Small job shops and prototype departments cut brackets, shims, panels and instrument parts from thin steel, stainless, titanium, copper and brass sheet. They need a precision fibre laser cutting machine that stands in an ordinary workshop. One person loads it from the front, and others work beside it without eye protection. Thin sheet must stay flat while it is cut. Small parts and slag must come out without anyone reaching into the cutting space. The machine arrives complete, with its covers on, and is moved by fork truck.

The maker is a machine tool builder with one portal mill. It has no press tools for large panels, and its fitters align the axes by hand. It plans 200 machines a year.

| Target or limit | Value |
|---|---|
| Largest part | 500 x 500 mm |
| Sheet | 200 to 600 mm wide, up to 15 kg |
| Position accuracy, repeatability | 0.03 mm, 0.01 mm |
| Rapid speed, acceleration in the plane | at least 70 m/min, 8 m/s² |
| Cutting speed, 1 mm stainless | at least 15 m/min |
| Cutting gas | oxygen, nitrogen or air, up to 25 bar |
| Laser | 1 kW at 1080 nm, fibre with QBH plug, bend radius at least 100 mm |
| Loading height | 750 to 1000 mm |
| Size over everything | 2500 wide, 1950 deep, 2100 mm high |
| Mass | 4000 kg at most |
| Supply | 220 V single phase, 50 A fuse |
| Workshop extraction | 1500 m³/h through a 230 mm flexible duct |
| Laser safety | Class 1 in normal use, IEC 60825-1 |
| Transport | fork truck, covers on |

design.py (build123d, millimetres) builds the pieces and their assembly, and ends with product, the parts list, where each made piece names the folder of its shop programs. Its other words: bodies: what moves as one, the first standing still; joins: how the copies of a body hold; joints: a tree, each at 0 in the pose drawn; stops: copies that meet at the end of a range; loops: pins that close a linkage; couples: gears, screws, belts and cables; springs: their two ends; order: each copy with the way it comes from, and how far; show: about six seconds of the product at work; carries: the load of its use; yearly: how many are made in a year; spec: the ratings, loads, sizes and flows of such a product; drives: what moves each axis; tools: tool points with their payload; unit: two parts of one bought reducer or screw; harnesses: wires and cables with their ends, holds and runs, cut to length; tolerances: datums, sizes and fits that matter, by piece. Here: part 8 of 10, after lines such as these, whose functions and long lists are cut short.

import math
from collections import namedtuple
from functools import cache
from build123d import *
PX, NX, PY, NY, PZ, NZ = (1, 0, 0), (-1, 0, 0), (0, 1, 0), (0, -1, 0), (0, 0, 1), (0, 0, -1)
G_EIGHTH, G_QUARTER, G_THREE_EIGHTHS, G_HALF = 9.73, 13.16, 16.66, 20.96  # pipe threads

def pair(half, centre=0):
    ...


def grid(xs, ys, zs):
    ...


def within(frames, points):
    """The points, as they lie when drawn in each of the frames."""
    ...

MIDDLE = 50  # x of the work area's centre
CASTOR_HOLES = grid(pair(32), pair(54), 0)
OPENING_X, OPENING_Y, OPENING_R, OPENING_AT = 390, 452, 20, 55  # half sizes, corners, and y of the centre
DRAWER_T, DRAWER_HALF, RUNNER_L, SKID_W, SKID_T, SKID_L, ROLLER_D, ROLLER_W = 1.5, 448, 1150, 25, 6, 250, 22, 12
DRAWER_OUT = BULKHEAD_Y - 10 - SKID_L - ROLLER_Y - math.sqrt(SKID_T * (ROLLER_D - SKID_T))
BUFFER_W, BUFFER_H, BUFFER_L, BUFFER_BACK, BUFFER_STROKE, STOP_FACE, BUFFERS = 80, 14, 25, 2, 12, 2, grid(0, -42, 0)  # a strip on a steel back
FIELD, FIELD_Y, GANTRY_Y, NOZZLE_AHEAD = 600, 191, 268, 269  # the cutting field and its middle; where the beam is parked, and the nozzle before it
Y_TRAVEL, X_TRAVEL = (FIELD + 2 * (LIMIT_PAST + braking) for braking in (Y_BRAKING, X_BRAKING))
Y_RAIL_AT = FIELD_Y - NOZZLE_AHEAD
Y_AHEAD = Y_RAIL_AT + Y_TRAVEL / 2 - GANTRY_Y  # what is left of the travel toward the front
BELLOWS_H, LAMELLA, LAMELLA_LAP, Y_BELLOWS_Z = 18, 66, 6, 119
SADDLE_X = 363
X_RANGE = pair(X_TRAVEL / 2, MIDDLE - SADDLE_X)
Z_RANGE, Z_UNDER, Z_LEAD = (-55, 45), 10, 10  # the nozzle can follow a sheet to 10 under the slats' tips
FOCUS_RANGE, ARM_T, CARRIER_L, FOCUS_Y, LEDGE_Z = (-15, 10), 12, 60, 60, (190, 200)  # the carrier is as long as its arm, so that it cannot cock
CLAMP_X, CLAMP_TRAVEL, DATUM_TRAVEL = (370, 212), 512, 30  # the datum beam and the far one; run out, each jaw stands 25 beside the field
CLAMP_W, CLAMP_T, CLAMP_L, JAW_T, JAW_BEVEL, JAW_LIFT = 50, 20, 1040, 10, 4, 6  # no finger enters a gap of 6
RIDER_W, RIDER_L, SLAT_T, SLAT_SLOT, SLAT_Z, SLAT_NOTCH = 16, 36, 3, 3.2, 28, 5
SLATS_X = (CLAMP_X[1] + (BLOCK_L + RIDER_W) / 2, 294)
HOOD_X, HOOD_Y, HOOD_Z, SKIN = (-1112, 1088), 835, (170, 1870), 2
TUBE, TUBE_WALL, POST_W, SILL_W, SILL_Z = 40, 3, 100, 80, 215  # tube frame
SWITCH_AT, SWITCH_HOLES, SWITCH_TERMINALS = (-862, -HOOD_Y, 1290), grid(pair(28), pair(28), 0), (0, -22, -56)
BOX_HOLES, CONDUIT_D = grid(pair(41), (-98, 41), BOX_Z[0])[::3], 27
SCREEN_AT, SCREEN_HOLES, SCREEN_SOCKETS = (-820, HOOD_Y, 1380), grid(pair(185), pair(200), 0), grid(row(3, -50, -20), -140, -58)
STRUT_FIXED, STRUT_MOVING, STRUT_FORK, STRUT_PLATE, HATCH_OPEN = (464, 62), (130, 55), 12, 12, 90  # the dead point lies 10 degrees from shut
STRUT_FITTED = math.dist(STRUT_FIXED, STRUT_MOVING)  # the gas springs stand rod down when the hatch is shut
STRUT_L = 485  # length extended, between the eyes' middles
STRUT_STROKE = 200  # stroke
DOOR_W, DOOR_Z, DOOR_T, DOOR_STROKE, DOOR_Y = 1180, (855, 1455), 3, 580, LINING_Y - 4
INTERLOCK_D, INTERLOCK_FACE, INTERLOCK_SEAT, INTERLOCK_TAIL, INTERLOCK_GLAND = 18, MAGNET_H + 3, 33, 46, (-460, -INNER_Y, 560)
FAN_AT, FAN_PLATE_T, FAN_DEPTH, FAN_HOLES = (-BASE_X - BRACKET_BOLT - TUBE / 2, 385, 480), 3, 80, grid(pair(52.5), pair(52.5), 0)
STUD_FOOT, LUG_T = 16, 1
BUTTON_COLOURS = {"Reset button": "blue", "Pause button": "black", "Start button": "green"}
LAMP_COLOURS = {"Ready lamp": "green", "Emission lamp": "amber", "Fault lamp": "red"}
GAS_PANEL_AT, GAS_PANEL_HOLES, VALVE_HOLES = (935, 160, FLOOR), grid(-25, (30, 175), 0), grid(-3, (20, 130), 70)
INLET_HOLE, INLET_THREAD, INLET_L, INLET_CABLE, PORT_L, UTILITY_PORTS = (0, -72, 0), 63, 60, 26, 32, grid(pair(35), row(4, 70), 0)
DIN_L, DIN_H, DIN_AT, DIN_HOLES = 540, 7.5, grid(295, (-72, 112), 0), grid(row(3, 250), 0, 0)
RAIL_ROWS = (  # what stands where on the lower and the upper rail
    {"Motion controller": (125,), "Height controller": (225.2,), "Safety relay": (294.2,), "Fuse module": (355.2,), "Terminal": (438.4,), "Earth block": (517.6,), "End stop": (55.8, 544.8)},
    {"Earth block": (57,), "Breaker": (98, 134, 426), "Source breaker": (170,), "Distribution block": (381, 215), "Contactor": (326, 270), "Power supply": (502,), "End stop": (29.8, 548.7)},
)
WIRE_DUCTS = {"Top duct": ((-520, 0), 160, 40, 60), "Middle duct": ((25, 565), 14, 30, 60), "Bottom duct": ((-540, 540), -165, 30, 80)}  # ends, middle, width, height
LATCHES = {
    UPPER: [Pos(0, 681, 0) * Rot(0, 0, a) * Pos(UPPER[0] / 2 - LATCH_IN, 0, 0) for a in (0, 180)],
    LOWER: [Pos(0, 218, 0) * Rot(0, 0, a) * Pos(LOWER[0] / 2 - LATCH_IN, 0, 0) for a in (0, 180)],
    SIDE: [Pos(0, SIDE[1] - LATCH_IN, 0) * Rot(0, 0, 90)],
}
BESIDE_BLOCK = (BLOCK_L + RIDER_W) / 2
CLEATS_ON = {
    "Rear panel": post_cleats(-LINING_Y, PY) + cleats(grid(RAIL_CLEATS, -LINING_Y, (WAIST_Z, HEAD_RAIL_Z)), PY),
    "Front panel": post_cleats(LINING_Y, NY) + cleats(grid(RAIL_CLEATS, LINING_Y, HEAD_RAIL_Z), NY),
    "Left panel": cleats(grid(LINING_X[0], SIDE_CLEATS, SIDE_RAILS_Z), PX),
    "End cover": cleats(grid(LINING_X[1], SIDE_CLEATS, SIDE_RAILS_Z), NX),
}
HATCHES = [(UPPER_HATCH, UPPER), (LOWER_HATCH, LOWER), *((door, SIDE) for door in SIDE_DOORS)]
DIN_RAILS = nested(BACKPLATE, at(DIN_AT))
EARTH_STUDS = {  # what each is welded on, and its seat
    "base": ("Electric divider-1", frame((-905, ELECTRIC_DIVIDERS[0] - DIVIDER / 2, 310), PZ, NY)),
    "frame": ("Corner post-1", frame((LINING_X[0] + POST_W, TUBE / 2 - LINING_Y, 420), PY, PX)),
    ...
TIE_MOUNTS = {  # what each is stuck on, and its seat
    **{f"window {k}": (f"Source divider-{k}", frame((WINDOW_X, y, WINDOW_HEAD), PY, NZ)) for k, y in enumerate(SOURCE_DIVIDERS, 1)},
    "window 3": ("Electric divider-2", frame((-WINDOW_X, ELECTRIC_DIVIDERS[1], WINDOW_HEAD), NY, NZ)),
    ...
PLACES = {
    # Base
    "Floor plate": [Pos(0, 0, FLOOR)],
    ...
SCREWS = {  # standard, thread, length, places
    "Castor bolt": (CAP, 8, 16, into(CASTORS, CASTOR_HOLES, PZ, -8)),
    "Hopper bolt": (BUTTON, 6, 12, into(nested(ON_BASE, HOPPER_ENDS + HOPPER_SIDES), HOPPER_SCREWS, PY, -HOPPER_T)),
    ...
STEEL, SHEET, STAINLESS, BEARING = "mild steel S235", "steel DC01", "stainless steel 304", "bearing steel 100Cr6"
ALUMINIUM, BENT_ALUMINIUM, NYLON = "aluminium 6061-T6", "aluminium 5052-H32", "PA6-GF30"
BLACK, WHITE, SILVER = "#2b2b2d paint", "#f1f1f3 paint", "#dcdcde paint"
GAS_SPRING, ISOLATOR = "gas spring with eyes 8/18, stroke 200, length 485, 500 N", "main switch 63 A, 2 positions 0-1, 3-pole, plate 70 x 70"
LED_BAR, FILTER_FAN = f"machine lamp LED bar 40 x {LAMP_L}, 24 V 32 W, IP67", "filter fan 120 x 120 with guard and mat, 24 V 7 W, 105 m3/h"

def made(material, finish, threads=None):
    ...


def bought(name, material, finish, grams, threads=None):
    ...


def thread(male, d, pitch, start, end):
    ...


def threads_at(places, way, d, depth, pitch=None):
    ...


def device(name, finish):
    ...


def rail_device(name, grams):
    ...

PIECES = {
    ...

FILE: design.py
    "Interlock switch": bought("coded magnetic safety sensor M18 x 1, two channels, 24 V, with lead", NYLON, "red plastic", 40, thread(True, INTERLOCK_D, 1, INTERLOCK_FACE, INTERLOCK_TAIL - 3)),

    "Interlock nut": bought("sensor nut M18 x 1", "brass C360", "nickel", 8, thread(False, INTERLOCK_D, 1, 0, 4)),
    "Cable gland": bought("cable gland M16 x 1.5 for 4 to 8", "PA6", "black plastic", 8, thread(True, 16, 1.5, 0, -8)),
    # Controls and services
    "Main switch": bought(ISOLATOR, "PA6-GF30 V0", "#e0502f plastic", 280, threads_at(SWITCH_HOLES, PZ, 4, 7)),
    "Switch knob": bought(ISOLATOR, "PA6-GF30 V0", "#e0502f plastic", 30),
    "Switch box": bought("switch enclosure 96 x 153 x 78 with brass inserts and a gland for conduit 20, IP65", "PC V0", "light grey plastic", 210, threads_at(BOX_HOLES, PZ, 4, 10)),
    "Switch lid": bought("lid 96 x 153 with foamed-on gasket, IP65", "PC V0", "light grey plastic", 55),
    "Touch screen": bought("touch panel 21.5 inch, 24 V 40 W", "aluminium and glass", "black plastic", 5500, threads_at(SCREEN_HOLES, PZ, 4, 5)),
    "Stop button": device("one-piece emergency stop button 22 mm, twist release, 2 NC", "red plastic"),
    **{name: device("push button 22 mm, 1 NO", f"{colour} plastic") for name, colour in BUTTON_COLOURS.items()},
    **{name: device("signal lamp 22 mm, LED 24 V", f"{colour} plastic") for name, colour in LAMP_COLOURS.items()},
    "Device nut": bought("panel nut M22 x 1", NYLON, "black plastic", 3, thread(False, 22, 1, 0, 6)),
    "Stop collar": bought("backing disc 60 for an emergency stop", "PVC", "yellow plastic", 3),
    "Machine lamp": bought(LED_BAR, ALUMINIUM, "aluminium", 900),
    "Lamp cover": bought(LED_BAR, "PC", "white plastic", 150),
    "Filter fan": bought(FILTER_FAN, "PBT-GF30 V0", "black plastic", 380, threads_at(FAN_HOLES, PZ, 4, 10)),
    "Filter mat": bought(FILTER_FAN, "felt", "white felt", 6),
    "Vent filter": bought("exit filter 140 x 140, mat G3 in a self-adhesive frame, IP54", "felt", "white felt", 60),
    "Fan seal": made("foam", "black foam"),
    "Laser source": bought("fibre laser source 1000 W, 1080 nm, water cooled, 230 V 3500 W", "aluminium and steel", "black paint", 26000),
    "Gas panel": made(SHEET, BLACK),
    "Gas valves": bought("cutting gas manifold, three solenoid and check valves, proportional valve, pressure switch, 24 V 30 W, 30 bar", ALUMINIUM, "black paint", 1900, threads_at(VALVE_HOLES, NX, 5, 12)),
    "Oil pump": bought("lubrication pump with timer and gauge, 2 L, 24 V 25 W, 15 bar", "ABS", "dark grey plastic", 2800),
    "Valve island": bought("air valve island, two 5/2 with pilot check and pressure switch, one 5/3 with pilot check and lockable regulator, push-in 6, 24 V 6 W, 8 bar", ALUMINIUM, "aluminium", 1200),
    "Water port": bought("weld-on socket G1/4 with compression end for tube 6", STAINLESS, "stainless steel", 65, threads_at([(0, 0, -SKIN)], PZ, G_QUARTER, 15)),
    "Return port": bought("weld-on socket G1/4 with cone end M12 x 1.5", STAINLESS, "stainless steel", 65, threads_at([(0, 0, -SKIN)], PZ, G_QUARTER, 15) + thread(True, 12, 1.5, 19, PORT_L)),
    "Flow switch": bought("water flow switch, contact opens under 1 L/min, 24 V, 10 bar, nut M12 x 1.5, push-in 6, with lead", STAINLESS, "stainless steel", 160, thread(False, 12, 1.5, PORT_L - 10, PORT_L)),
    "Air service unit": bought("air service unit G1/4: lockable dump valve, filter regulator, solenoid dump valve 24 V 2 W with soft start, push-in 8, 800 L/min", ALUMINIUM, "light grey paint", 650),
    "Source port": bought("weld-on socket G1/2 with compression end for tube 12", STAINLESS, "stainless steel", 85, threads_at([(0, 0, -SKIN)], PZ, G_HALF, 15)),
    "Gas port": bought("weld-on socket G3/8 with compression end for tube 8, 40 bar", STAINLESS, "stainless steel", 60, threads_at([(0, 0, -SKIN)], PZ, G_THREE_EIGHTHS, 15)),
    "Network ring": bought("weld-on socket M16 x 1.5", STEEL, WHITE, 30, thread(False, 16, 1.5, 0, 12)),
    "Network socket": bought("Ethernet feed-through M12, X-coded, thread M16 x 1.5", "PA6", "black plastic", 20, thread(True, 16, 1.5, 1, 12)),
    "Inlet ring": bought(f"weld-on socket M{INLET_THREAD} x 1.5", STEEL, WHITE, 180, thread(False, INLET_THREAD, 1.5, 0, 16)),
    "Mains inlet": bought(f"mains cable entry with gland for 18 to 28 and covered terminals, 2-pole and earth, 250 V 63 A, thread M{INLET_THREAD} x 1.5", "PA6-GF30 V0", "black plastic", 190, thread(True, INLET_THREAD, 1.5, 1, 16)),
    "Earth stud": bought(f"weld-on earth boss 25 x {STUD_FOOT} with stud M6 x 15", STEEL, "copper plated steel", 65, thread(True, 6, 1, STUD_FOOT, STUD_FOOT + 15)),
    "Earth nut": {"bought": "ISO4032 M6"},
    "Backplate": made("galvanised steel DX51D", "zinc steel"),
    "Backplate shim": bought("laminated shim washer 6.6 x 18 x 3", STAINLESS, "stainless steel", 5),
    "Bay floor": made(SHEET, BLACK),
    "Bay wall": made(SHEET, WHITE),
    "Servo drive": bought("bus servo drive with mains filter and safe torque off, 0.75 kW, 230 V, 5.5 A", "PC-ABS V0", "dark grey plastic", 1500),
    "Z servo drive": bought("bus servo drive with mains filter and safe torque off, 0.4 kW, 230 V, 2.8 A", "PC-ABS V0", "dark grey plastic", 1000),
    "Computer": bought("fanless industrial computer, 24 V 60 W", ALUMINIUM, "grey paint", 2400),
    "Din rail": bought(f"top-hat rail 35 x 7.5, {DIN_L} long", STEEL, "zinc steel", 190),
    "Breaker": rail_device("circuit breaker 2-pole C16 400 V", 136),
    "Source breaker": rail_device("circuit breaker 2-pole C20 400 V", 136),
    "Contactor": rail_device("contactor 2-pole 65 A with mirror contact, coil 24 V DC", 950),
    "Power supply": rail_device("rail power supply 24 V 20 A 480 W", 1400),
    "Motion controller": rail_device("laser motion controller with two bus ports, 14 in, 16 out in three separately fed groups, 2 analogue out, 24 V", 480),
    "Height controller": rail_device("capacitive height controller with focus driver, 24 V", 300),
    "Safety relay": rail_device("configurable safety relay 24 V, four two-channel inputs, ten safe outputs with off-delay", 420),
    "Terminal": rail_device("rail terminal strip, 31 ways, 1.5 mm2 17 A", 125),
    "Distribution block": rail_device("rail distribution block 2-pole, 16 mm2 80 A", 170),
    "Fuse module": rail_device("electronic fuse module 24 V, eight channels of 4 A, with 0 V bar", 160),
    "Earth block": bought("rail earth terminal block, 11 ways, 16 mm2", "PA6-GF30 V0", "#8db82e plastic", 140),
    "End stop": rail_device("end stop for a top-hat rail", 8),
    **{name: bought(f"slotted wiring duct {w} x {h}, {b - a} long", "PVC", "grey plastic", round((b - a) * h / 200)) for name, ((a, b), _, w, h) in WIRE_DUCTS.items()},
    **{f"{name} lid": bought(f"lid for wiring duct {w}, {b - a} long", "PVC", "grey plastic", round((b - a) * w / 400)) for name, ((a, b), _, w, _) in WIRE_DUCTS.items()},
}
PIECES = {name: entry if "bought" in entry else {"folder": name.lower().replace(" ", "_"), **entry} for name, entry in PIECES.items()}
PIECES |= {name: {"bought": f"{standard} M{d}x{length}"} for name, (standard, d, length, _) in SCREWS.items()}
STANDS = PLACES | {name: entry[3] for name, entry in SCREWS.items()}


def every(*names):
    """All copies of these pieces; a copy's own name stands for itself."""
    return [copy for name in names for copy in ([f"{name}-{k + 1}" for k in range(len(STANDS[name]))] if name in STANDS else [name])]


def share(k, of, *names):
    """Of each piece, the copies that belong to the k-th (from 1) of so many like units."""
    return [copy for name in names for copy in every(name)[(k - 1) * len(STANDS[name]) // of:k * len(STANDS[name]) // of]]


def place_of(copy):
    name, _, number = copy.rpartition("-")
    return STANDS[name][int(number) - 1]


def point_on(copy, point):
    return within([place_of(copy)], [point])[0]


def way_of(copy, way=PZ):
    """Where a way in the copy's own frame points."""
    place = place_of(copy)
    return tuple(round(v, 6) + 0 for v in (place * Pos(way)).position - place.position)


def joined(how, these, those):
    """Each of these to its share of those."""
    these, those = every(*these), every(*those)
    count = max(len(these), len(those))
    return [[these[k * len(these) // count], those[k * len(those) // count], how] for k in range(count)]


def cleats_of(panel, piece="Panel cleat"):
    owners = [name for name, places in CLEATS_ON.items() for _ in places]
    return [copy for copy, owner in zip(every(piece), owners) if owner == panel]


def mounts_on(*names):
    return [copy for copy, (host, _) in zip(every("Tie mount"), TIE_MOUNTS.values()) if host in every(*names)]


def studs_on(*names, piece="Earth stud"):
    return [copy for copy, (host, _) in zip(every(piece), EARTH_STUDS.values()) if host in every(*names)]


DRIVE_FIXED = ("Motor bracket", "Support pad", "Buffer", "Fixed support", "Free support", "Servo case", "Bracket bolt", "Support bolt", "Servo bolt", "Buffer bolt")
DRIVE_MOVED = ("Nut housing", "Nut bolt", "Housing bolt", "Oil distributor", "Distributor bolt")
ON_CLAMP = ("Clamp beam", "Fixture block", "Fixture block bolt", "Clamp end", "Clamp end bolt", "Clamp cylinder", "Clamp cylinder bolt", "Lock lug", "Lug bolt", "Lock screw")
DRIVE_DOWELS, SADDLE_DOWELS = [[f"Small dowel-{n}" for n in (2 * k - 1, 2 * k, 8 + k)] for k in (1, 2, 3)], ["Small dowel-7", "Small dowel-8"]
ROTORS = {"left y screw": ("Y screw-1", "Y nut-1"), "right y screw": ("Y screw-2", "Y nut-2"), "x screw": ("X screw-1", "X nut-1")}
LEAVES = dict(zip(("upper hatch", "lower hatch", "left rear door", "left front door", "right rear door", "right front door"), every("Upper hatch", "Lower hatch", "Side door")))
REBATES, SEALS = every("Upper rebate", "Lower rebate", "Side rebate"), every("Upper seal", "Lower seal", "Side seal")
LATCH_ON = dict(enumerate((k for k, (_, size) in enumerate(HATCHES) for _ in LATCHES[size]), 1))  # latch number: hatch
WELDED_ON_LEAF = [every("Upper stiffener", "Strut lug", "Slot strip"), every("Lower stiffener"), *(share(k, 4, "Side stiffener") + studs_on(f"Side door-{k}") for k in (1, 2, 3, 4))]
FITTED_ON_LEAF = [every("Strut pin-3", "Strut pin-4", "Interlock magnet-1", "Magnet bolt-1"), every("Exhaust collar", "Collar flange", "Collar bolt", "Interlock magnet-2", "Magnet bolt-2"),
                  *(studs_on(door, piece="Earth nut") + mat for door, mat in zip(every("Side door"), (["Vent filter-1"], [], ["Vent filter-2"], ["Vent filter-3"])))]
RAIL_DEVICES = [[copy for copy in every(*devices) if abs(place_of(copy).position.Z - rail.position.Z) < 1] for devices, rail in zip(RAIL_ROWS, DIN_RAILS)]
DUCT_LIDS = [f"{name} lid" for name in WIRE_DUCTS]

BODIES = {
    "frame": [],
    "gantry": every("Y block", "Y block bolt", "Y nut", "Y carriage", "Beam", "Beam bolt", "X rail", "X rail bolt", "Beam end plate", "Beam end bolt", "Limit flag", "Flag bolt", "Motor box", "Motor box bolt",
                    "Y chain bracket", "Y chain end", "X tray", "Tray and bracket bolt", "X chain", "X short bellows", "X long bellows", "X flange bolt", "Bellows plate",
                    "Carriage tab bolt", "Large dowel", *DRIVE_DOWELS[2], "Limit sensor-3", "Limit sensor-4", "Sensor nut-3", "Sensor nut-4", "Clinch nut-1", "Clinch nut-2")
    + share(1, 3, *DRIVE_MOVED, "Tow bolt") + share(2, 3, *DRIVE_MOVED, "Chain bolt") + share(3, 3, *DRIVE_FIXED),
    "saddle": every("X block", "X block bolt", "X nut", "Saddle", "Saddle cover", "Saddle cover side", "Cover bolt", "Z motor stand", "Chain post", "Stand and post bolt", "X chain end", "Z chain end", "Z plate", "Z plate bolt",
                    "Z block", "Z block bolt", "Z fixed support", "Z free support", "Z support bolt", "Z buffer", "Z servo case", "Z servo bolt", "Z belt", "Oil fitting", "Saddle tab bolt",
                    *SADDLE_DOWELS, "Limit sensor-5", "Sensor nut-5") + share(2, 3, "Tow bolt") + share(3, 3, *DRIVE_MOVED, "Tow bolt"),
    "head": every("Z slide", "Z rail", "Z rail bolt", "Z nut", "Z nut bolt", "Z nut housing", "Z housing bolt", "Chain mast", "Mast brace", "Mast bolt", "Head mount", "Mount bolt", "Head body", "Body bolt", "Head shell", "Shell bolt",
                  "Window housing", "Window bolt", "Window drawer", "Drawer bolt", "Protective window", "Collimator lens", "Lens ring-1", "Lens ring-2", "Focus motor", "Stepper bolt", "Collimator barrel",
                  "Fibre socket", "Socket bolt", "Fibre plug", "Nozzle holder", "Ceramic ring", "Ring nut", "Nozzle", "Gas fitting", "Gas block", "Window seal", "Drawer seal", "Holder seal", "Nozzle seal",
                  "Collimator cell", "Cell spring", "Centring screw", "Spring plunger body", "Spring plunger pin", "Water fitting", "Water plug", "Focus plate", "Focus plate bolt", "Sight glass", "Limit sensor-6", "Sensor nut-6",
                  "Contact pin", "Clocking pin", "Sensor socket", "Amplifier board", "Board bolt", "Clinch nut-3", "Clinch nut-4", "Z chain",
                  "Grease nipple", "Drawer knob", "Shell gasket", "Cable seal", "Shell lug", "Shell lug bolt") + share(3, 3, "Chain bolt") + mounts_on("Head body"),
    "lens": every("Lens carrier", "Focus lens", "Lens ring-3", "Focus nut", "Focus scale", "Scale bolt"),
    **{name: [screw, *share(k, 3, "Fixed bearing", "Free bearing", "Circlip", "Lock nut", "Coupling", "Servo shaft")] for k, (name, (screw, _)) in enumerate(ROTORS.items(), 1)},
    "z screw": every("Z screw", "Z fixed bearing", "Z free bearing", "Z circlip", "Z lock nut", "Screw pulley", "Pulley set screw-1"),
    "z motor": every("Z servo shaft", "Motor pulley", "Pulley set screw-2"),
    "focus screw": every("Focus screw"),
    "datum beam": share(1, 2, *ON_CLAMP) + every("Earth screw"),
    "clamp beam": share(2, 2, *ON_CLAMP) + mounts_on("Clamp beam"),
    **{f"jaw {k}": share(k, 2, "Clamp jaw", "Clamp rod", "Jaw bolt") for k in (1, 2)},
    **{f"slat {k}": [f"Slat-{k}", *(f"{name}-{n}" for name in ("Rail rider", "Rider set screw") for n in (2 * k, 2 * k + 1))] for k in (1, 2)},
    "loading door": every("Door leaf", "Window pane", "Window frame", "Door lug", "Door rod", "Rod bush", "Rod washer", "Rod nut", "Pane bolt", "Pane nut", "Interlock magnet-3", "Magnet bolt-3"),
    **{name: [copy, *share(k + 1, 6, "Hinge arm"), *WELDED_ON_LEAF[k], *FITTED_ON_LEAF[k], *(c for n in LATCH_ON if LATCH_ON[n] == k for c in share(n, 8, "Latch case", "Latch bolt"))]
       for k, (name, copy) in enumerate(LEAVES.items())},
    **{f"latch {n}": share(n, 8, "Latch handle", "Latch cam") for n in LATCH_ON},
    **{f"{piece.lower()} {k}": [f"{piece}-{k}"] for k in (1, 2) for piece in ("Strut tube", "Strut rod")},
    "scrap drawer": every("Scrap drawer", "Drawer skid"),
    **{f"roller {k}": [f"Roller ring-{k}"] for k in (1, 2)},
    "main switch": every("Switch knob"),
}


def joint(kind, name, on, copy, axis, span=None, moves=None, **more):
    return {"name": name, "type": kind, "on": on, "moves": moves or name, "at": place_of(copy).position, "axis": axis, **({"range": span} if span else {}), **more}


def unlatched(k):
    return {f"latch {n}": 90 for n in LATCH_ON if LATCH_ON[n] == k}


Y_RANGE = (Y_AHEAD - Y_TRAVEL, Y_AHEAD)
X_FIELD, Y_FIELD = pair(FIELD / 2, MIDDLE - SADDLE_X), pair(FIELD / 2, Y_RAIL_AT - GANTRY_Y)
SLAT_ROOM = [b - a - RIDER_W for a, b in zip(SLATS_X, (SLATS_X[1], CLAMP_X[0] - BESIDE_BLOCK))]  # to the next rider
SLATS_SPREAD = {f"slat {k}": round(CLAMP_X[1] - CLAMP_TRAVEL + CLAMP_W / 2 + k * (CLAMP_X[0] + DATUM_TRAVEL - CLAMP_X[1] + CLAMP_TRAVEL - CLAMP_W) / 3 - x) for k, x in enumerate(SLATS_X, 1)}  # under a full sheet
JOINTS = [
    joint("slide", "y axis", "frame", "Y block-1", PY, Y_RANGE, "gantry"),
    joint("slide", "x axis", "gantry", "X block-1", PX, X_RANGE, "saddle"),
    joint("slide", "z axis", "saddle", "Z block-1", PZ, Z_RANGE, "head", after={"x axis": -50, "y axis": -100}),
    joint("slide", "focus", "head", "Focus lens-1", PZ, FOCUS_RANGE, "lens"),
    *(joint("hinge", name, on, screw, way_of(screw)) for (name, (screw, _)), on in zip(ROTORS.items(), ("frame", "frame", "gantry"))),
    joint("hinge", "z screw", "saddle", "Z screw-1", PZ),
    joint("hinge", "z motor", "saddle", "Z servo shaft-1", PZ),
    joint("hinge", "focus screw", "head", "Focus screw-1", PZ),
    joint("slide", "datum beam", "frame", "Fixture block-2", PX, (0, DATUM_TRAVEL), holds_by=["Lock screw-1", "Fixture rail-2"]),
    joint("slide", "clamp beam", "frame", "Fixture block-4", PX, (-CLAMP_TRAVEL, 0), holds_by=["Lock screw-2", "Fixture rail-2"]),
    joint("slide", "slat 1", "frame", "Rail rider-3", PX, (-CLAMP_TRAVEL, SLAT_ROOM[0]), after={"clamp beam": -CLAMP_TRAVEL}, holds_by=["Rider set screw-3", "Fixture rail-2"], lifts_off=True),
    joint("slide", "slat 2", "frame", "Rail rider-5", PX, (-CLAMP_TRAVEL - SLAT_ROOM[0], SLAT_ROOM[1]), after={"clamp beam": -CLAMP_TRAVEL, "slat 1": -CLAMP_TRAVEL}, holds_by=["Rider set screw-5", "Fixture rail-2"], lifts_off=True),
    joint("slide", "jaw 1", "datum beam", "Clamp rod-1", PZ, (-JAW_LIFT, 0)),
    joint("slide", "jaw 2", "clamp beam", "Clamp rod-3", PZ, (-JAW_LIFT, 0)),
    joint("slide", "loading door", "frame", "Door leaf-1", PZ, (-DOOR_STROKE, 0)),
    joint("hinge", "upper hatch", "frame", "Hinge arm-1", way_of("Hinge arm-1", NX), (0, HATCH_OPEN), after=unlatched(0), holds_by=["Strut tube-1", "Strut rod-1"]),
    *(joint("hinge", name, "frame", f"Hinge arm-{2 * k + 1}", way_of(f"Hinge arm-{2 * k + 1}", NX), (0, HATCH_OPEN), after=unlatched(k), holds_by="hand") for k, name in enumerate(LEAVES) if k),
    *(joint("hinge", f"latch {n}", list(LEAVES)[k], f"Latch handle-{n}", way_of(f"Latch handle-{n}"), (0, 90), holds_by=[f"Latch handle-{n}", f"Latch case-{n}"]) for n, k in LATCH_ON.items()),
    *(joint("hinge", f"strut tube {k}", "upper hatch", f"Strut tube-{k}", PX) for k in (1, 2)),
    *(joint("slide", f"strut rod {k}", f"strut tube {k}", f"Strut rod-{k}", way_of(f"Strut rod-{k}", PX), (STRUT_L - STRUT_STROKE - STRUT_FITTED, STRUT_L - STRUT_FITTED)) for k in (1, 2)),
    joint("slide", "scrap drawer", "frame", "Scrap drawer-1", NY, (0, DRAWER_OUT), after={**unlatched(1), "lower hatch": HATCH_OPEN}, lifts_off=True),  # at its stop it is lifted over the rollers
    *(joint("hinge", f"roller {k}", "frame", f"Roller ring-{k}", PX) for k in (1, 2)),
    joint("hinge", "main switch", "frame", "Switch knob-1", NY, (0, 90), holds_by=["Switch knob-1", "Main switch-1"]),
]

STOPS = [
    ("y axis", Y_RANGE[0], "Nut housing-1", "Buffer-2"), ("y axis", Y_RANGE[1], "Nut housing-1", "Buffer-1"),
    ("x axis", X_RANGE[0], "Nut housing-3", "Buffer-5"), ("x axis", X_RANGE[1], "Nut housing-3", "Buffer-6"),
    ("z axis", Z_RANGE[0], "Z nut-1", "Z buffer-2"), ("z axis", Z_RANGE[1], "Z nut housing-1", "Z buffer-1"),
    ("focus", FOCUS_RANGE[0], "Lens carrier-1", "Window housing-1"), ("focus", FOCUS_RANGE[1], "Lens carrier-1", "Head body-1"),
    ("datum beam", 0, "Fixture block-1", "Rail rider-6"), ("datum beam", DATUM_TRAVEL, "Fixture block-1", "Rail rider-7"),
    ("clamp beam", -CLAMP_TRAVEL, "Fixture block-3", "Rail rider-1"), ("clamp beam", 0, "Fixture block-3", "Rail rider-2"),
    ("slat 1", -CLAMP_TRAVEL, "Rail rider-2", "Fixture block-3"), ("slat 1", SLAT_ROOM[0], "Rail rider-2", "Rail rider-4"),
    ("slat 2", -CLAMP_TRAVEL - SLAT_ROOM[0], "Rail rider-4", "Rail rider-2"), ("slat 2", SLAT_ROOM[1], "Rail rider-4", "Rail rider-6"),
    *((f"jaw {k}", -JAW_LIFT, f"Clamp jaw-{k}", f"Clamp beam-{k}") for k in (1, 2)),
    *((f"jaw {k}", 0, f"Clamp rod-{2 * k}", f"Clamp cylinder-{2 * k}") for k in (1, 2)),
    *(("loading door", end, "Door rod-1", "Door cylinder-1") for end in (-DOOR_STROKE, 0)),
    *((name, 0, copy, foam) for (name, copy), foam in zip(LEAVES.items(), SEALS)),
    *((name, HATCH_OPEN, f"Hinge arm-{2 * k + 1}", f"Hinge bracket-{2 * k + 1}") for k, name in enumerate(LEAVES)),
    *((f"latch {n}", end, f"Latch handle-{n}", f"Latch case-{n}") for n in LATCH_ON for end in (0, 90)),
    ("scrap drawer", 0, "Scrap drawer-1", "Bulkhead-1"), ("scrap drawer", DRAWER_OUT, "Drawer skid-1", "Roller ring-1"),
    *(("main switch", end, "Switch knob-1", "Main switch-1") for end in (0, 90)),
]

JOINS = [
    # Base: MIG fillet welds
    *joined("weld", ["Front plate", "Rear plate", "Left partition", "Right partition", "Bulkhead", "Source divider", "Electric divider", "Lower tube"], ["Floor plate"]),
    *joined("weld", ["Front plate", "Rear plate", "Upper tube", "Bed pad", "Mirrored bed pad"], ["Deck plate"]),
    *joined("weld", ["Lower tube", "Upper tube", "Left partition", "Right partition", "Front pad", *share(1, 2, "Sole", "Sill bracket")], ["Front plate"]),
    *joined("weld", ["Lower tube", "Upper tube", "Left partition", "Right partition", *share(2, 2, "Sole", "Sill bracket")], ["Rear plate"]),
    *joined("weld", ["Leg cheek"], ["Sole"]),
    *joined("weld", ["Leg web", "Lifting bearer"], ["Floor plate"]),
    *joined("weld", ["Side pad"], ["Upper tube-1"]),
    *joined("weld", ["Side bracket"], ["Lower tube"]),
    *joined("weld", ["Drawer runner"], ["Left partition", "Right partition"]),
    *joined("weld", ["Drawer skid"], ["Scrap drawer"]),
    *joined("weld", ["Bay floor"], share(2, 2, "Side bracket")),
    *joined("weld", ["Bay wall"], ["Rear sill", "Front sill"]),
    *joined("weld", ["Bed stop"], ["Mirrored bed pad-1", "Bed pad-1", "Mirrored bed pad-2", "Bed pad-2"]),
    *joined("glue", ["Lifting insert", "Large insert", "Small insert"], ["Granite bed"]),
    *joined("glue", ["Chain grommet", "Motor grommet"], ["Deck plate"]),
    *joined("press", ["Grommet", "Front grommet"], ["Left baffle"]),
    *joined("glue", ["Tie mount"], [host for host, _ in TIE_MOUNTS.values()]),
    # Axes; the ledges, the sensor rail and the sensor brackets are spot welded
    *joined("weld", ["Bellows ledge"], ["Y guard"]),
    *joined("weld", ["Sensor rail"], ["Y guard-3"]),
    *joined("weld", ["Sensor bracket"], ["Y guard-3"]),
    *(join for dowels, seat in zip([*DRIVE_DOWELS, SADDLE_DOWELS], every("Y base", "Beam", "Saddle")) for join in joined("press", dowels, [seat])),
    *joined("press", ["Large dowel"], ["Y carriage"]),
    *joined("press", ["Clinch nut"], ["X tray", "Mast brace"]),
    *joined("snap", ["Circlip", "Z circlip"], ["Y screw", "X screw", "Z screw"]),
    *joined("clamp", ["Coupling"], ["Y screw", "X screw"]),
    *joined("clamp", ["Coupling"], ["Servo shaft"]),
    *joined("press", ["Free bearing", "Z free bearing"], ["Y screw", "X screw", "Z screw"]),
    *joined("glue", ["Z buffer"], ["Z fixed support", "Z free support"]),
    *joined("press", ["Focus nut"], ["Lens carrier"]),
    *joined("press", ["Water plug"], ["Head body"]),
    *joined("press", ["Clocking pin"], ["Nozzle holder"]),
    *joined("glue", ["Contact pin", "Sight glass"], ["Nozzle holder", "Head shell"]),
    *joined("glue", ["Shell gasket", "Cable seal"], ["Head body", "Head shell"]),
    *joined("rests", ["Slat"], every("Rail rider")[1:5]),
    # Hood frame: MIG welds
    *joined("weld", ["Side sill", "Corner post-1", "Corner post-2"], ["Rear sill"]),
    *joined("weld", ["Side sill", "Corner post-3", "Corner post-4", "Door post"], ["Front sill"]),
    *(join for k in (1, 2) for post in (k, k + 2) for join in joined("weld", share(k, 2, "Side rail", "Eaves rail"), [f"Corner post-{post}"])),
    *(join for rail, k in zip(every("Long rail"), (1, 1, 2)) for join in joined("weld", [rail], share(k, 2, "Corner post"))),
    *(join for rail in every("Eaves rail") for join in joined("weld", ["Roof bearer"], [rail])),
    *joined("weld", ["Roof baffle"], ["Eaves rail-2"]),
    *joined("weld", ["Door post"], ["Long rail-3"]),
    *(join for strips in ("Short cable strip", "Long cable strip") for join in joined("weld", [strips], ["Corner post-1", "Corner post-3"])),
    *joined("weld", ["Fan plate", "Door switch bracket"], ["Side sill-1", "Door post-1"]),
    *joined("weld", ["Earth stud"], [host for host, _ in EARTH_STUDS.values()]),
    # Panels and leaves: spot and TIG stitch welds
    *(join for panel in CLEATS_ON for join in joined("weld", cleats_of(panel), [panel])),
    *joined("weld", ["Rear cheek", "Front cheek"], ["End cover"]),
    *joined("weld", ["Power pan", "Utility pan"], ["Rear panel"]),
    *joined("weld", ["Water port", "Return port", "Source port", "Gas port", "Network ring"], ["Utility pan"]),
    *joined("weld", ["Inlet ring"], ["Power pan"]),
    *joined("weld", ["Hatch switch bracket"], REBATES[:2]),
    *joined("weld", REBATES, ["Rear panel", "Left panel", "End cover"]),
    *joined("weld", ["Hinge bracket"], REBATES),
    *joined("weld", ["Hinge arm"], LEAVES.values()),
    *(join for copy, welded in zip(LEAVES.values(), WELDED_ON_LEAF) for join in joined("weld", welded, [copy])),
    *(join for rail in every("Long rail")[:2] for join in joined("weld", ["Strut bracket"], [rail])),
    *(join for tube in every("Upper stiffener") for join in joined("weld", ["Strut lug"], [tube])),
    *joined("weld", share(1, 6, "Hinge arm"), ["Upper stiffener-1"]),
    *joined("weld", share(2, 6, "Hinge arm"), every("Lower stiffener")[::-1]),
    *joined("weld", ["Exhaust collar"], ["Collar flange"]),
    *joined("weld", ["Door lug"], ["Door leaf"]),
    *joined("weld", ["Doorway bar"], ["Front panel"]),
    *joined("glue", ["Vent filter"], every("Side door-1", "Side door-3", "Side door-4")),
    *joined("glue", ["Fan seal"], ["Filter fan"]),
    *joined("glue", SEALS, REBATES),
    *(join for rail, devices in zip(every("Din rail"), RAIL_DEVICES) for join in joined("snap", devices, [rail])),
    *joined("snap", DUCT_LIDS, WIRE_DUCTS),
]


def first(*names):
    return [{"put": every(*names)}]


def put(way, travel, *names):
    return [{"put": every(*names), "from": way, "travel": travel}]


def led(path, *names):
    """Copies that come in by these moves, listed from their seat outward."""
    return [{"put": every(*names), "path": path}]


def each(way, travel, *names):
    """Copies that come from the same way in their own frames: one step for each way that this gives."""
    ways = {}
    for copy in every(*names):
        ways.setdefault(way_of(copy, way), []).append(copy)
    return [step for there, batch in ways.items() for step in put(there, travel, *batch)]


def bolt(*names, clear=2, then=None):
    """Screws, along their own axes until the tip is clear; then, from a narrow place, by further moves."""
    kinds = {}
    for copy in every(*names):
        kinds.setdefault(copy.rpartition("-")[0], []).append(copy)
    steps = [step for kind, batch in kinds.items() for step in each(PZ, SCREWS[kind][2] + clear, *batch)]
    return [{"put": step["put"], "path": [tuple(v * step["travel"] for v in step["from"]), *then]} for step in steps] if then else steps


def unit(name, way, travel, steps):
    """A group that is built aside and then put in."""
    return [{"group": name, "steps": steps}, {"put": ["@" + name], "from": way, "travel": travel}]


def drive_order(k):
    name, (screw, ball) = list(ROTORS.items())[k - 1]
    near, far = way_of(screw, NZ), way_of(screw)

    def own(*names):
        return share(k, 3, *names)

    return (put(PZ, 120, *DRIVE_DOWELS[k - 1]) + put(PZ, 100, *own("Motor bracket", "Support pad")) + bolt(*own("Bracket bolt")) + each(PZ, 15, *own("Buffer")) + bolt(*own("Buffer bolt"), clear=BUFFER_L)
            + unit(name, PZ, 120, first(screw, ball) + put(near, 900, *own("Nut housing")) + bolt(*own("Nut bolt")) + put(near, 100, *own("Fixed support", "Fixed bearing"))
                   + put(near, 50, *own("Lock nut")) + put(far, 40, *own("Free support", "Free bearing")) + put(far, 30, *own("Circlip")))
            + bolt(*own("Support bolt")) + put(near, 80, *own("Coupling")) + put(near, 50, *own("Servo case", "Servo shaft")) + bolt(*own("Servo bolt"), clear=115))


def sensor_order(k):
    """A sensor comes from behind with its nut on."""
    return unit(f"sensor {k}", way_of(f"Limit sensor-{k}", NZ), 40, first(f"Limit sensor-{k}") + each(PZ, 40, f"Sensor nut-{k}"))


def chain_end_order(k):
    return each(PZ, 20, f"{'YXZ'[k - 1]} chain end") + bolt(*share(k, 3, "Tow bolt"))


def carriage_order(k):
    return unit(f"carriage {k}", PZ, 100, first(f"Y carriage-{k}") + put(PZ, 30, f"Large dowel-{k}") + put(NZ, 60, f"Oil distributor-{k}") + bolt(*share(k, 3, "Distributor bolt")))


def guard_order(k):
    steps = first(f"Y guard-{k}") + each(NX, 30, f"Bellows ledge-{k}")
    if k == 3:
        steps += put(PX, 30, "Sensor rail") + each(PX, 30, "Sensor bracket") + sensor_order(1) + sensor_order(2) + led([(0, 0, 16), (-40, 0, 0)], "Sensor nut-7") + led([(0, 0, 16), (40, 0, 0)], "Sensor nut-8")
    return unit(f"guard {k}", PY, 1200, steps + each(PZ, 10, *mounts_on(f"Y guard-{k}")))


def clamp_order(k):
    def own(*names):
        return share(k, 2, *names)

    rams = [step for n in (2 * k - 1, 2 * k) for step in put(NZ, 40, *share(n, 4, "Clamp cylinder", "Clamp rod"))]
    return (put(NX, 800, *own("Fixture block")) + unit(f"clamp {k}", PZ, 100, first(*own("Clamp beam")) + each(PZ, 10, *mounts_on(f"Clamp beam-{k}")) + rams + bolt(*own("Clamp cylinder bolt")) + each(PY, 20, *own("Clamp end")) + bolt(*own("Clamp end bolt")))
            + bolt(*own("Fixture block bolt")) + put(PZ, 30, *own("Clamp jaw")) + bolt(*own("Jaw bolt")))


def hatch_order(*hatches):
    """All welding of a panel's hatches, then their seals and latches."""
    steps = []
    for k in hatches:
        name, copy = list(LEAVES.items())[k]
        inside, outside = way_of(copy), way_of(copy, NZ)
        steps += put(inside, 60, REBATES[k]) + (put(inside, 60, f"Hatch switch bracket-{k + 1}") if k < 2 else [])
        steps += [step for n in (2 * k + 1, 2 * k + 2) for step in put(inside, 60, *share(n, 12, "Hinge bracket", "Hinge arm"))]
        steps += unit(name, outside, 60, first(copy) + [step for welded in WELDED_ON_LEAF[k] for step in put(inside, 40, welded)])
    steps += [{"put": [SEALS[k]], "in_place": "wound"} for k in hatches]  # the strip is stuck round the rebate while the leaf stands open
    for n, k in LATCH_ON.items():
        if k in hatches:
            steps += each(NZ, 40, *share(n, 8, "Latch case", "Latch handle")) + bolt(*share(n, 8, "Latch bolt"), clear=28, then=[(0, 0, 25)]) + each(PZ, 30, f"Latch cam-{n}")
    return steps


def interlock_order(k):
    return each(NY, 60, f"Interlock magnet-{k}") + bolt(f"Magnet bolt-{k}", clear=INTERLOCK_SEAT) + each(PZ, 40, f"Interlock switch-{k}") + each(PZ, 20, f"Interlock nut-{k}")


def panel_order(panel, way, steps, *aside):
    """A panel hangs on the frame by its cleats, which are screwed from inside while the roof is off."""
    return unit(panel.lower(), way, 150, first(panel) + each(PZ, 20, *cleats_of(panel)) + steps) + bolt(*cleats_of(panel, "Cleat bolt"), then=[tuple(-130 * v for v in way), *aside])


BASE_ORDER = (
    first("Floor plate") + each(PX, 120, "Lower tube") + put(PZ, 100, "Left partition", "Right partition") + put(PZ, 500, "Bulkhead", "Source divider", "Electric divider")
    + each(PZ, 40, *studs_on("Electric divider", "Right partition")) + each(PZ, 60, "Drawer runner") + each(PX, 120, "Upper tube") + put(PY, 100, "Front plate") + put(NY, 100, "Rear plate") + put(PZ, 100, "Deck plate")
    + put(NZ, 150, "Leg web") + put(NZ, 150, "Lifting bearer") + put(NZ, 100, "Leg cheek") + put(NZ, 50, "Sole") + put(PY, 30, "Front pad") + put(PX, 30, "Side pad") + each(PY, 30, "Sill bracket", "Side bracket") + put(NX, 400, "Bay floor")
    + put(PZ, 30, "Bed pad", "Mirrored bed pad") + put(PZ, 30, "Bed stop")
    + [step for k in (1, 2, 3, 4) for step in unit(f"foot {k}", NZ, 70, first(f"Foot-{k}") + put(PZ, 70, f"Foot nut-{k}")) + put(NZ, 60, *share(k, 4, "Castor fork", "Castor wheel"))]
    + [step for k, (x, _, _) in enumerate(CASTOR_HOLES) for step in bolt(*every("Castor bolt")[k::4], then=[(2 * x, 0, 0)])]
    + put(PZ, 20, "Chain grommet", "Motor grommet")
    + [step for k in (1, 2) for step in led([Vector(way_of(f"Roller stud-{k}")) * 60, (0, -150, 0)], *share(k, 2, "Roller stud", "Roller ring"))]
    + [{"group": "drawer", "steps": first("Scrap drawer") + put(NZ, 20, "Drawer skid")}, {"put": ["@drawer"], "path": [(0, 0, SKID_T + 1), (0, -1300, 0)]}]
    + put(PX, 450, "Laser source") + bolt("Source bolt", then=[(450, 0, 0)]) + put(PX, 450, "Oil pump", "Valve island") + bolt(*every("Oil and air unit bolt")[:-2])
    + put(PX, 450, *mounts_on("Right partition")) + led([(0, 40, 0), (0, 0, -80), (450, 0, 0)], *mounts_on("Rear plate")) + led([(0, -30, 0), (0, 0, 100), (0, 150, 0)], *mounts_on("Front plate"))
    + [step for copy in mounts_on("Source divider") for step in led([Vector(way_of(copy)) * 50, (0, -60, 0), (300, 0, 0)], copy)]
    + [step for copy in mounts_on("Electric divider") for step in led([Vector(way_of(copy)) * 50, (0, 60, 0), (-300, 0, 0)], copy)]
    + led([(0, 30, 0), (0, 0, 100), (0, 250, 0)], *mounts_on("Bulkhead")) + led([(0, 0, 30), (-450, 0, 0)], mounts_on("Floor plate")[0], *mounts_on("Lower tube"))
    + led([(0, 0, 30), (350, 0, 0)], mounts_on("Floor plate")[1]) + led([(0, 20, 0), (450, 0, 0)], "Air service unit") + bolt(*every("Oil and air unit bolt")[-2:], clear=80, then=[(450, 0, 0)])
    + led([(0, 0, -85), (-400, 0, 0)], *mounts_on("Deck plate")[:3]) + led([(0, 0, -85), (450, 0, 0)], mounts_on("Deck plate")[3])
    + unit("gas panel", PX, 100, first("Gas panel") + put(NX, 50, "Gas valves") + bolt("Valve bolt")) + bolt("Gas panel bolt", then=[(0, 220, 0), (150, 0, 0)])
    + unit("electrics", NX, 300, first("Backplate") + put(NX, 40, "Servo drive", "Z servo drive", "Computer", "Din rail", *WIRE_DUCTS) + bolt("Unit bolt") + bolt("Rail and duct bolt", clear=80)
           + [step for devices in RAIL_DEVICES for copy in devices for step in put(NX, 30, copy)])
    + led([(0, 0, 20), (-300, 0, 0)], mounts_on("Floor plate")[2]) + put(NX, 300, "Backplate shim") + bolt("Backplate bolt")
    + unit("bed", PZ, 150, first("Granite bed") + put(PZ, 70, "Lifting insert", "Large insert", "Small insert")) + bolt("Jack bolt") + put(PZ, 60, "Bed washer") + bolt("Bed bolt")
    + [step for copy in every("Slag shield", "Hopper side", "Hopper end") for step in led([Vector(way_of(copy, NY)) * OPENING_R + (0, 0, 2 * OPENING_R), (0, 0, 300)], copy)] + bolt("Hopper bolt")
    + each(PZ, 10, *mounts_on("Granite bed"))
)
Y_ORDER = (
    put(PZ, 50, "Y base") + bolt("Y base bolt") + put(PZ, 50, "Y rail") + bolt("Y rail bolt") + put(PY, 300, "Y block") + put(PZ, 10, *mounts_on("Y base")) + drive_order(1) + drive_order(2)
    + carriage_order(1) + carriage_order(2) + bolt("Y block bolt", *share(1, 3, "Housing bolt"), *share(2, 3, "Housing bolt")) + put(PZ, 100, "End post") + bolt("End post bolt")
    + [step for k in (1, 2, 3, 4) for step in guard_order(k)] + bolt("Guard bolt") + put(PY, 200, "Y front bellows") + put(NY, 820, "Y rear bellows")
    + bolt("Carriage tab bolt", clear=820) + bolt("Y flange bolt") + each(PY, 20, "Y end plate") + bolt("End plate bolt")
    + put(PZ, 50, "Y tray") + bolt("Y tray bolt") + put(PZ, 100, "Y chain") + bolt(*share(1, 3, "Chain bolt"))
)
FIXTURE_ORDER = (
    put(PZ, 50, "Fixture rail") + bolt("Fixture rail bolt") + clamp_order(1) + clamp_order(2) + each(NX, 30, "Lock lug") + bolt("Lug bolt") + put(PZ, 50, "Lock screw")
    + put(PZ, 60, "Rail rider") + bolt("Rider set screw", "Earth screw") + led([(20, 0, 0), (0, 20, 0), (450, 0, 0)], *studs_on("Right partition", piece="Earth nut")) + put(PZ, 50, "Slat")
)
GANTRY_ORDER = (
    put(PZ, 200, "Beam") + bolt("Beam bolt") + put(PZ, 60, "X rail") + bolt("X rail bolt") + put(PX, 250, "X block") + drive_order(3) + sensor_order(3) + sensor_order(4)
    + unit("saddle", PZ, 60, first("Saddle") + put(PY, 30, *SADDLE_DOWELS)) + bolt("X block bolt", *share(3, 3, "Housing bolt"))
    + put(PZ, 30, "Oil fitting", "Oil distributor-3") + bolt(*share(3, 3, "Distributor bolt"))
    + put(PX, 30, "Beam end plate") + bolt("Beam end bolt") + put(PX, 30, "Limit flag") + bolt("Flag bolt") + put(PZ, 80, "Bellows plate") + bolt(*every("X flange bolt")[4:])
    + put(PZ, 50, "X short bellows", "X long bellows") + bolt("Saddle tab bolt", *every("X flange bolt")[:4])
    + put(PZ, 150, "Motor box") + bolt("Motor box bolt") + unit("chain bracket", PZ, 150, first("Y chain bracket") + chain_end_order(1)) + bolt(*every("Tray and bracket bolt")[-2:])
    + unit("x tray", NY, 50, first("X tray") + put(NZ, 20, *share(1, 2, "Clinch nut"))) + bolt(*every("Tray and bracket bolt")[:-2])
)
HEAD_ORDER = (
    first("Head body") + put(NX, 20, "Water plug") + put(PZ, 20, "Water fitting")
    + unit("lens carrier", NZ, 100, first("Lens carrier") + put(PZ, 40, "Focus nut") + put(PZ, 50, "Focus scale") + bolt("Scale bolt") + put(PZ, 70, "Focus lens") + put(PZ, 70, "Lens ring-3"))
    + unit("focus drive", PZ, 80, first("Focus plate") + put(PZ, 80, "Focus motor", "Focus screw") + bolt("Stepper bolt") + put(PZ, 50, "Limit sensor-6") + put(NZ, 50, "Sensor nut-6")) + bolt("Focus plate bolt")
    + put(NZ, 30, "Window housing") + unit("gas block", NZ, 30, first("Gas block") + put(PZ, 20, "Drawer seal")) + bolt("Window bolt")
    + unit("window drawer", NX, 70, first("Window drawer") + put(NX, 20, "Drawer knob") + put(PZ, 40, "Window seal") + put(PZ, 40, "Protective window") + put(PZ, 40, "Lens ring-1")) + bolt("Drawer bolt")
    + unit("collimator", PZ, 110, first("Collimator cell") + put(PZ, 30, "Collimator lens") + put(PZ, 30, "Lens ring-2")) + put(PZ, 90, "Cell spring") + put(PZ, 90, "Collimator barrel")
    + put(PZ, 30, "Fibre socket", "Fibre plug") + bolt("Socket bolt") + each(PZ, 35, "Centring screw") + put(PY, 35, "Spring plunger body", "Spring plunger pin")
    + put(NZ, 30, "Holder seal") + put(NZ, 30, "Nozzle holder") + put(NX, 30, "Sensor socket") + put(NZ, 30, "Clocking pin", "Contact pin", "Nozzle seal") + put(NZ, 30, "Ceramic ring") + put(NZ, 30, "Ring nut") + put(NZ, 30, "Nozzle")
    + put(PY, 50, "Amplifier board") + bolt("Board bolt") + put(PY, 30, "Shell lug") + bolt("Shell lug bolt") + put(PY, 50, "Shell gasket")
    + put(PY, 10, *mounts_on("Head body")) + put(NY, 30, "Head mount") + bolt("Body bolt")
)

Z_ORDER = (
    unit("z plate", PY, 50, first("Z plate") + put(PY, 30, "Z block") + bolt("Z block bolt") + sensor_order(5)) + bolt("Z plate bolt")
    + unit("z screw", PY, 60, first("Z screw", "Z nut") + put(PZ, 180, "Z nut housing") + bolt("Z nut bolt") + put(PZ, 90, "Z buffer-1") + put(NZ, 40, "Z buffer-2")
           + put(PZ, 80, "Z fixed support", "Z fixed bearing") + put(PZ, 40, "Z lock nut") + put(NZ, 30, "Z free support", "Z free bearing") + put(NZ, 30, "Z circlip")
           + put(PZ, 30, "Screw pulley") + bolt("Pulley set screw-1"))
    + bolt("Z support bolt")
    + unit("z motor", PZ, 60, first("Z motor stand") + put(NZ, 40, "Z servo case", "Z servo shaft") + bolt("Z servo bolt") + put(PZ, 30, "Motor pulley") + bolt("Pulley set screw-2")) + bolt(*share(1, 2, "Stand and post bolt"))
    + unit("chain post", PZ, 50, first("Chain post") + chain_end_order(2) + chain_end_order(3)) + bolt(*share(2, 2, "Stand and post bolt")) + put(PZ, 280, "Saddle cover") + [{"put": ["Z belt-1"], "in_place": "threaded"}]
    + unit("z slide", PZ, 300, first("Z slide") + put(NY, 30, "Z rail") + bolt("Z rail bolt")) + bolt("Z housing bolt") + put(PX, 20, "Grease nipple")
    + unit("mast brace", PY, 50, first("Mast brace") + put(NY, 10, *share(2, 2, "Clinch nut"))) + bolt(*share(2, 2, "Mast bolt")) + put(PY, 50, "Chain mast") + bolt(*share(1, 2, "Mast bolt"))
    + unit("cutting head", PY, 100, HEAD_ORDER) + bolt("Mount bolt", clear=150) + put(PX, 20, "Gas fitting")
    + put(PX, 100, "X chain") + put(PZ, 150, "Z chain") + bolt(*share(2, 3, "Chain bolt")) + bolt(*share(3, 3, "Chain bolt"), clear=50)
    + put(NX, 30, "Saddle cover side") + bolt("Cover bolt") + unit("shell", PY, 50, first("Head shell") + put(PY, 20, "Sight glass") + led([(0, 0, -5), (0, -45, 0)], "Cable seal")) + bolt("Shell bolt")
)
DOOR_ORDER = (
    first("Door leaf") + put(NY, 50, "Door lug") + put(NY, 40, "Window pane") + put(NY, 40, "Window frame") + bolt("Pane bolt") + put(NY, 20, "Pane nut") + each(PX, 30, "Door guide")
    + [step for k in (1, 2) for step in unit(f"door ram {k}", NZ, 60, first(*share(k, 2, "Door cylinder", "Door rod")) + put(PZ, 30, f"Rod bush-{k}"))]
    + put(PZ, 30, "Rod washer") + put(PZ, 30, "Rod nut") + put(NZ, 30, "Cylinder foot") + bolt(*every("Cylinder foot bolt")[:8])
)
HOOD_ORDER = (
    unit("hood frame", PZ, 1600, first("Side sill-1") + put(PZ, 50, "Rear sill", "Front sill") + put(NZ, 50, "Side sill-2") + put(PZ, 50, "Corner post", "Door post", "Bay wall")
         + put(NY, 60, "Long rail-1", "Long rail-2") + put(PY, 60, "Long rail-3") + put(NX, 60, *share(1, 2, "Side rail")) + put(PX, 60, *share(2, 2, "Side rail"))
         + put(PY, 50, "Strut bracket") + put(PZ, 50, "Eaves rail") + put(PZ, 50, "Roof baffle") + put(PZ, 50, "Roof bearer") + each(PZ, 50, "Fan plate", "Door switch bracket", *studs_on("Corner post", "Side sill"))
         + [step for k, y in enumerate(pair(-120), 1) for step in led([(50, 0, 0), (0, y, 0)], *share(k, 2, "Short cable strip", "Long cable strip"))])
    + [step for k in (1, 2, 3, 4) for step in bolt(*share(k, 4, "Sill bolt"), clear=TUBE + 30)]
    + put(NY, 150, "Duct half") + bolt(*every("Duct and lamp bolt")[:-2]) + each(PZ, 10, *mounts_on("Front sill", "Long rail", "Roof bearer"))
    + put(NX, 100, "Filter fan", "Filter mat") + bolt("Fan bolt", then=[(0, -200, 0)]) + put(NX, 30, "Fan seal")
    + led([(0, 0, 200), (0, -42, 0), (2200, 0, 0)], "Front baffle") + put(NY, 200, "Rear baffle") + each(PX, 250, "Left baffle", "Right baffle")
    + bolt(*share(1, 2, "Baffle bolt")) + bolt(*share(2, 2, "Baffle bolt"), then=[(0, 50, 0)]) + put(PZ, 20, "Grommet", "Front grommet")
    + unit("loading door", PY, 100, DOOR_ORDER) + put(PY, 40, "Guide shim") + bolt("Guide bolt", clear=12, then=[(0, -60, 0)]) + bolt(*every("Cylinder foot bolt")[8:], then=[(0, 150, 0)]) + interlock_order(3)
    + panel_order("Front panel", PY, put(PY, 20, "Doorway bar") + put(PY, 20, "Stop collar") + put(PY, 80, "Touch screen", "Stop button", *BUTTON_COLOURS, *LAMP_COLOURS) + bolt("Screen bolt")
                  + put(NY, 50, "Device nut", *mounts_on("Touch screen")))
    + put(NZ, 60, "Machine lamp", "Lamp cover") + bolt(*every("Duct and lamp bolt")[-2:])
    + panel_order("Rear panel", NY, put(PY, 40, "Power pan", "Utility pan") + put(PY, 20, "Water port", "Return port", "Source port", "Gas port", "Network ring", "Inlet ring", *studs_on("Rear panel")) + hatch_order(0, 1)
                  + [step for k in (1, 2) for step in put(PY, 80, *share(k, 2, "Strut tube", "Strut rod"))] + each(PZ, 25, *share(2, 2, "Strut pin"))
                  + unit("collar", NY, 30, first("Collar flange") + put(NY, 30, "Exhaust collar")) + bolt("Collar bolt") + put(NY, 90, "Main switch", "Switch knob") + put(PY, 90, "Switch box") + bolt(*every("Switch bolt")[:4], clear=80)
                  + interlock_order(1) + interlock_order(2) + put(PY, 40, "Mains inlet", "Network socket", "Flow switch", *studs_on("Rear panel", piece="Earth nut")))
    + [step for pin in share(1, 2, "Strut pin") for step in led([Vector(way_of(pin)) * 25, (0, 150, 0), (0, 0, 650)], pin)]
    + each(PZ, 20, *studs_on("Electric divider", "Side sill", piece="Earth nut")) + led([(20, 0, 0), (0, 150, 0), (-200, 0, 0)], *studs_on("Corner post", piece="Earth nut"))
    + led([(0, 20, 0), (-700, 0, 0)], "Cable gland")
    + led([(0, 80, 0), (-300, 0, 0)], "Switch lid") + bolt(*every("Switch bolt")[4:], clear=70, then=[(-300, 0, 0)])
    + led([(0, -95, 0), (50, 0, 0), (0, 0, 1200)], "Panel guard") + bolt("Panel guard bolt", then=[(60, -160, 0), (0, 0, 1200)])
    + put(NX, 400, *DUCT_LIDS[:2]) + led([(-15, 0, 0), (0, 0, 10), (-80, 0, 0), (0, 0, 30), (-110, 0, 0), (0, 0, 290), (-200, 0, 0)], DUCT_LIDS[2])
    + panel_order("Left panel", NX, put(PX, 20, *studs_on("Left panel")) + hatch_order(2, 3) + put(PX, 20, "Vent filter-1", *studs_on(*share(1, 2, "Side door"), "Left panel", piece="Earth nut")), (0, 50, 0))
    + panel_order("End cover", PX, put(NY, 80, "Rear cheek") + put(PY, 80, "Front cheek") + put(NX, 20, *studs_on("End cover")) + hatch_order(4, 5)
                  + put(NX, 20, "Vent filter-2", "Vent filter-3", *studs_on(*share(2, 2, "Side door"), "End cover", piece="Earth nut")), (0, 50, 0))
    + put(PZ, 50, "Roof panel") + bolt("Roof bolt")
)


def stretched(copy, length, start, end):
    """Bellows between two bodies. They press on neither, and stand under "springs" because they stretch."""
    a, b = within([place_of(copy)], grid(0, (0, length), BELLOWS_H / 2))
    return {"copy": copy, "from": [start, a], "to": [end, b]}


# Cables, hoses and pipes
#
# Supply, 220 V 38 A, fused with 50 A by the building (the chiller and the extraction fan stand apart and draw the rest of the 48.5 A):
#   inlet X0 - main switch Q0 - block X1 ("Mains", 16 mm2) - contactors K1 and K2 in series - block X2 ("Contactor feed", "link", "load")
#   X2 - Q1, C16 - both Y drives, 11 A; X2 - Q2, C16 - X and Z drives, 8.3 A (2.5 mm2); X2 - Q3, C20 - laser source, 16 A (4 mm2; "Drives and source")
#   X1 - Q4, C16 - supply G1, 24 V 20 A ("Control feed", "Supply mains") - fuse module F1, eight channels of 4 A ("Supply output")
# 24 V from F1, 0.75 mm2: motion controller A1 2 A, height controller A2 1 A, safety relay A3 with both coils and all valves 2.6 A ("Control");
#   computer 2.5 A, Z brake 0.4 A ("Torque off"); by the terminals X3: screen 1.7 A, lamp 1.3 A, fan 0.3 A ("Operator's panel").
# Safety: the stop button and the interlocks of the loading door and both hatches reach A3 on two channels each ("Operator's panel",
#   "Upper interlock", "Lower interlock", "Safety inputs"). The side doors cover the bays only, and are locked by key.
#   Loading door open: at once A3 opens the source's interlock, cuts "Gas enable", the only feed of A1's gas outputs, and has A1 brake the axes
#   ("Stop request"); 0.2 s later it takes the torque off all four drives. K1 and K2 stay in, so source and drives keep their mains.
#   Stop button or a hatch: the same; A3 also cuts "Air enable", the only feed of A1's outputs to the valve island, and "Air on", so that the dump
#   valve vents the supply, and after the 0.2 s it drops K1 and K2. The reset button frees it if both mirror contacts are shut.
# Control: computer - A1 - A2, and A1 - Z - X - Y2 - Y1 drive ("Bus to ..."). A1 reads the start and pause buttons, lights the three lamps,
#   and works the source, the gas valves (0.6 A), the valve island (0.25 A) and the oil pump (1 A); it cuts only while "Jaws tight" is on.
#   A3 feeds the dump valve (0.1 A), and the flow switch in the head's return lies in the source's water interlock ("Source and valves").
# Earth: X0 - block PE1 - studs on base, hood frame and rear panel ("Earth"); PE1 - PE2 - drives and source; a strap to the panel and each door
#   of both bays; base - datum beam - rails, slats and sheet ("Work earth"). Each motor's earth core bonds its axis through bare, machined seats.
#
# Each servo drive (230 V) feeds its motor by a power and an encoder cable: Y twice and X 4.7 A, Z 1.5 A with its brake of 24 V 0.4 A.
# The motion controller reads five limit sensors (24 V 15 mA each). The height controller drives the focus motor (24 V 0.7 A),
# reads its home sensor, and feeds and reads the amplifier (24 V 0.1 A, RS-422).
# Cutting gas (25 bar), water (4 bar), oil (15 bar) and the fibre rise behind the bed, apart from the electrical bay.
# Oxygen, nitrogen and air come from their ports ("Gas supply"), the air by its service unit ("Air supply"); the source has water ports of its own.
# The head's water passes the head body, the fibre connector and the flow switch in turn.
# The valve island gives air to the jaws (6 bar) and, by its regulator, to the underside of the door's pistons (1.6 bar); pilot checks hold both when it fails.

Stop = namedtuple("Stop", "kind name entry chain lay", defaults=[0, None])  # an end or a hold; of the run that follows: its length in a drag chain, and its duct or cover
POWER_D, ENCODER_D, SENSOR_D, PAIR_D, CONTROL_D, FIBRE_D, GAS_D, HOSE_D = 6.9, 6.1, 3.5, 3.8, 4.7, 6.5, 8, 6
BUS_D, DRESSED, IN_BOTTOM_DUCT, HOOD_WIRED = 5, {"dressed": True}, {"in": "Bottom duct-1"}, "Cable gland-1"
BRANCH_AMPS, MAINS_AMPS, DC = (11, 8.3, 16), 38, ("+24V", "GND")
BREAKERS = ("Breaker-1", "Breaker-2", "Source breaker-1", "Breaker-3")  # Q1 to Q4
WIRE_COLOURS = {"L": "black", "N": "blue", "PE": "green-yellow", "+24V": "red", "GND": "white"}
CORE_COLOURS = ("white", "brown", "green", "yellow", "grey", "pink", "blue")
AXIS_DRIVES = {"Z": "Z servo drive-1", "X": "Servo drive-3", "Y2": "Servo drive-2", "Y1": "Servo drive-1"}
GUARD_CIRCUITS, PANEL_BUTTONS, PANEL_LAMPS = ("Stop", "Door", "Upper hatch", "Lower hatch"), ("Pause", "Start"), ("Ready", "Emission", "Fault")
CUTS = {  # free lengths of each harness, run by run
    "Left Y motor": [97, 195, 185, 347, 145, 170, 105],
    "Right Y motor": [97, 460, 695, 462, 810, 320, 145, 170, 105],
    "X and Z motors": [170, 105, 170, 105, 325, 380, 201, 185, 275, 200, 165, 301, 301, 103, 150, 320, 285, 318, 340],
    "Gantry signals": [135, 135, 325, 275, 340, 301, 301, 103, 150, 240, 150, 110, 48, 210, 90, 285, 330, 138, 355],
    "Rear Y sensor": [140, 445, 435, 615, 700, 462, 810, 470, 201, 427],
    "Front Y sensor": [240, 130, 620, 690, 462, 790, 475, 201, 437],
    "Gas and water": [450, 515, 380, 358, 542, 542, 410, 293, 385, 301, 301, 103, 150, 285, 150, 245, 415, 310, 285, 77, 290, 235],
    "Connector water": [220],
    "Fibre": [445, 385, 343, 542, 542, 430, 293, 395, 301, 301, 102, 209, 294],
    "Oil supply": [510, 515, 360, 353, 541, 541, 390, 310, 280, 46, 301, 256, 46, 103, 490, 310, 360, 530],
    "Datum jaw": [56, 440, 475],
    "Movable jaw": [1830, 435, 36, 220, 372, 255],
    "Door up": [230, 555, 135, 375, 502, 360],
    "Mains": [89, 325, 100, 110, 61, 100, 206, 170, 275, 325],
    "Drives and source": [156, 415, 445, 462, 625, 460, 260],
    "Bus to A1": [190],
    "Bus to A2": [120],
    "Bus to Z": [240, 230],
    "Bus to X": [115],
    "Bus to Y2": [125],
    "Bus to Y1": [125],
    "Source and valves": [675, 455, 462, 410, 165, 460, 530, 280, 355, 370, 385, 500, 285, 195],
    "Operator's panel": [295, 290, 101, 101, 61, 110, 101, 101, 101, 101, 101, 101, 101, 101, 101, 390, 215, 360, 375, 270],
    "Upper interlock": [385, 290, 101, 101, 62, 280, 420],
    "Lower interlock": [660, 185],
    "Panel earth": [235],
    "Earth": [130, 68, 145, 125, 115, 135, 205],
    "Door earth 1": [290],
    "Door earth 2": [290],
    "Door earth 3": [290],
    "Door earth 4": [290],
    "Cover earth": [225],
    "Work earth": [860],
    "Gas supply": [315, 515, 320, 340, 315, 340, 135],
    "Air supply": [210, 120, 395],
    "Source water 1": [315, 495],
    "Source water 2": [310, 450],
}


def bundle(*sizes):
    return sum(sizes) if len(sizes) < 3 else 1.2 * math.hypot(*sizes)


def end(name, copy, by, point, out, **more):
    """point and out lie in the copy's own frame."""
    return Stop("ends", name, {"on": copy, "by": by, "at": point_on(copy, point), "out": way_of(copy, out), **more})


def tee(name, point, along, body="frame"):
    return Stop("ends", name, {"by": "splice", "at": point, "along": along, "body": body})
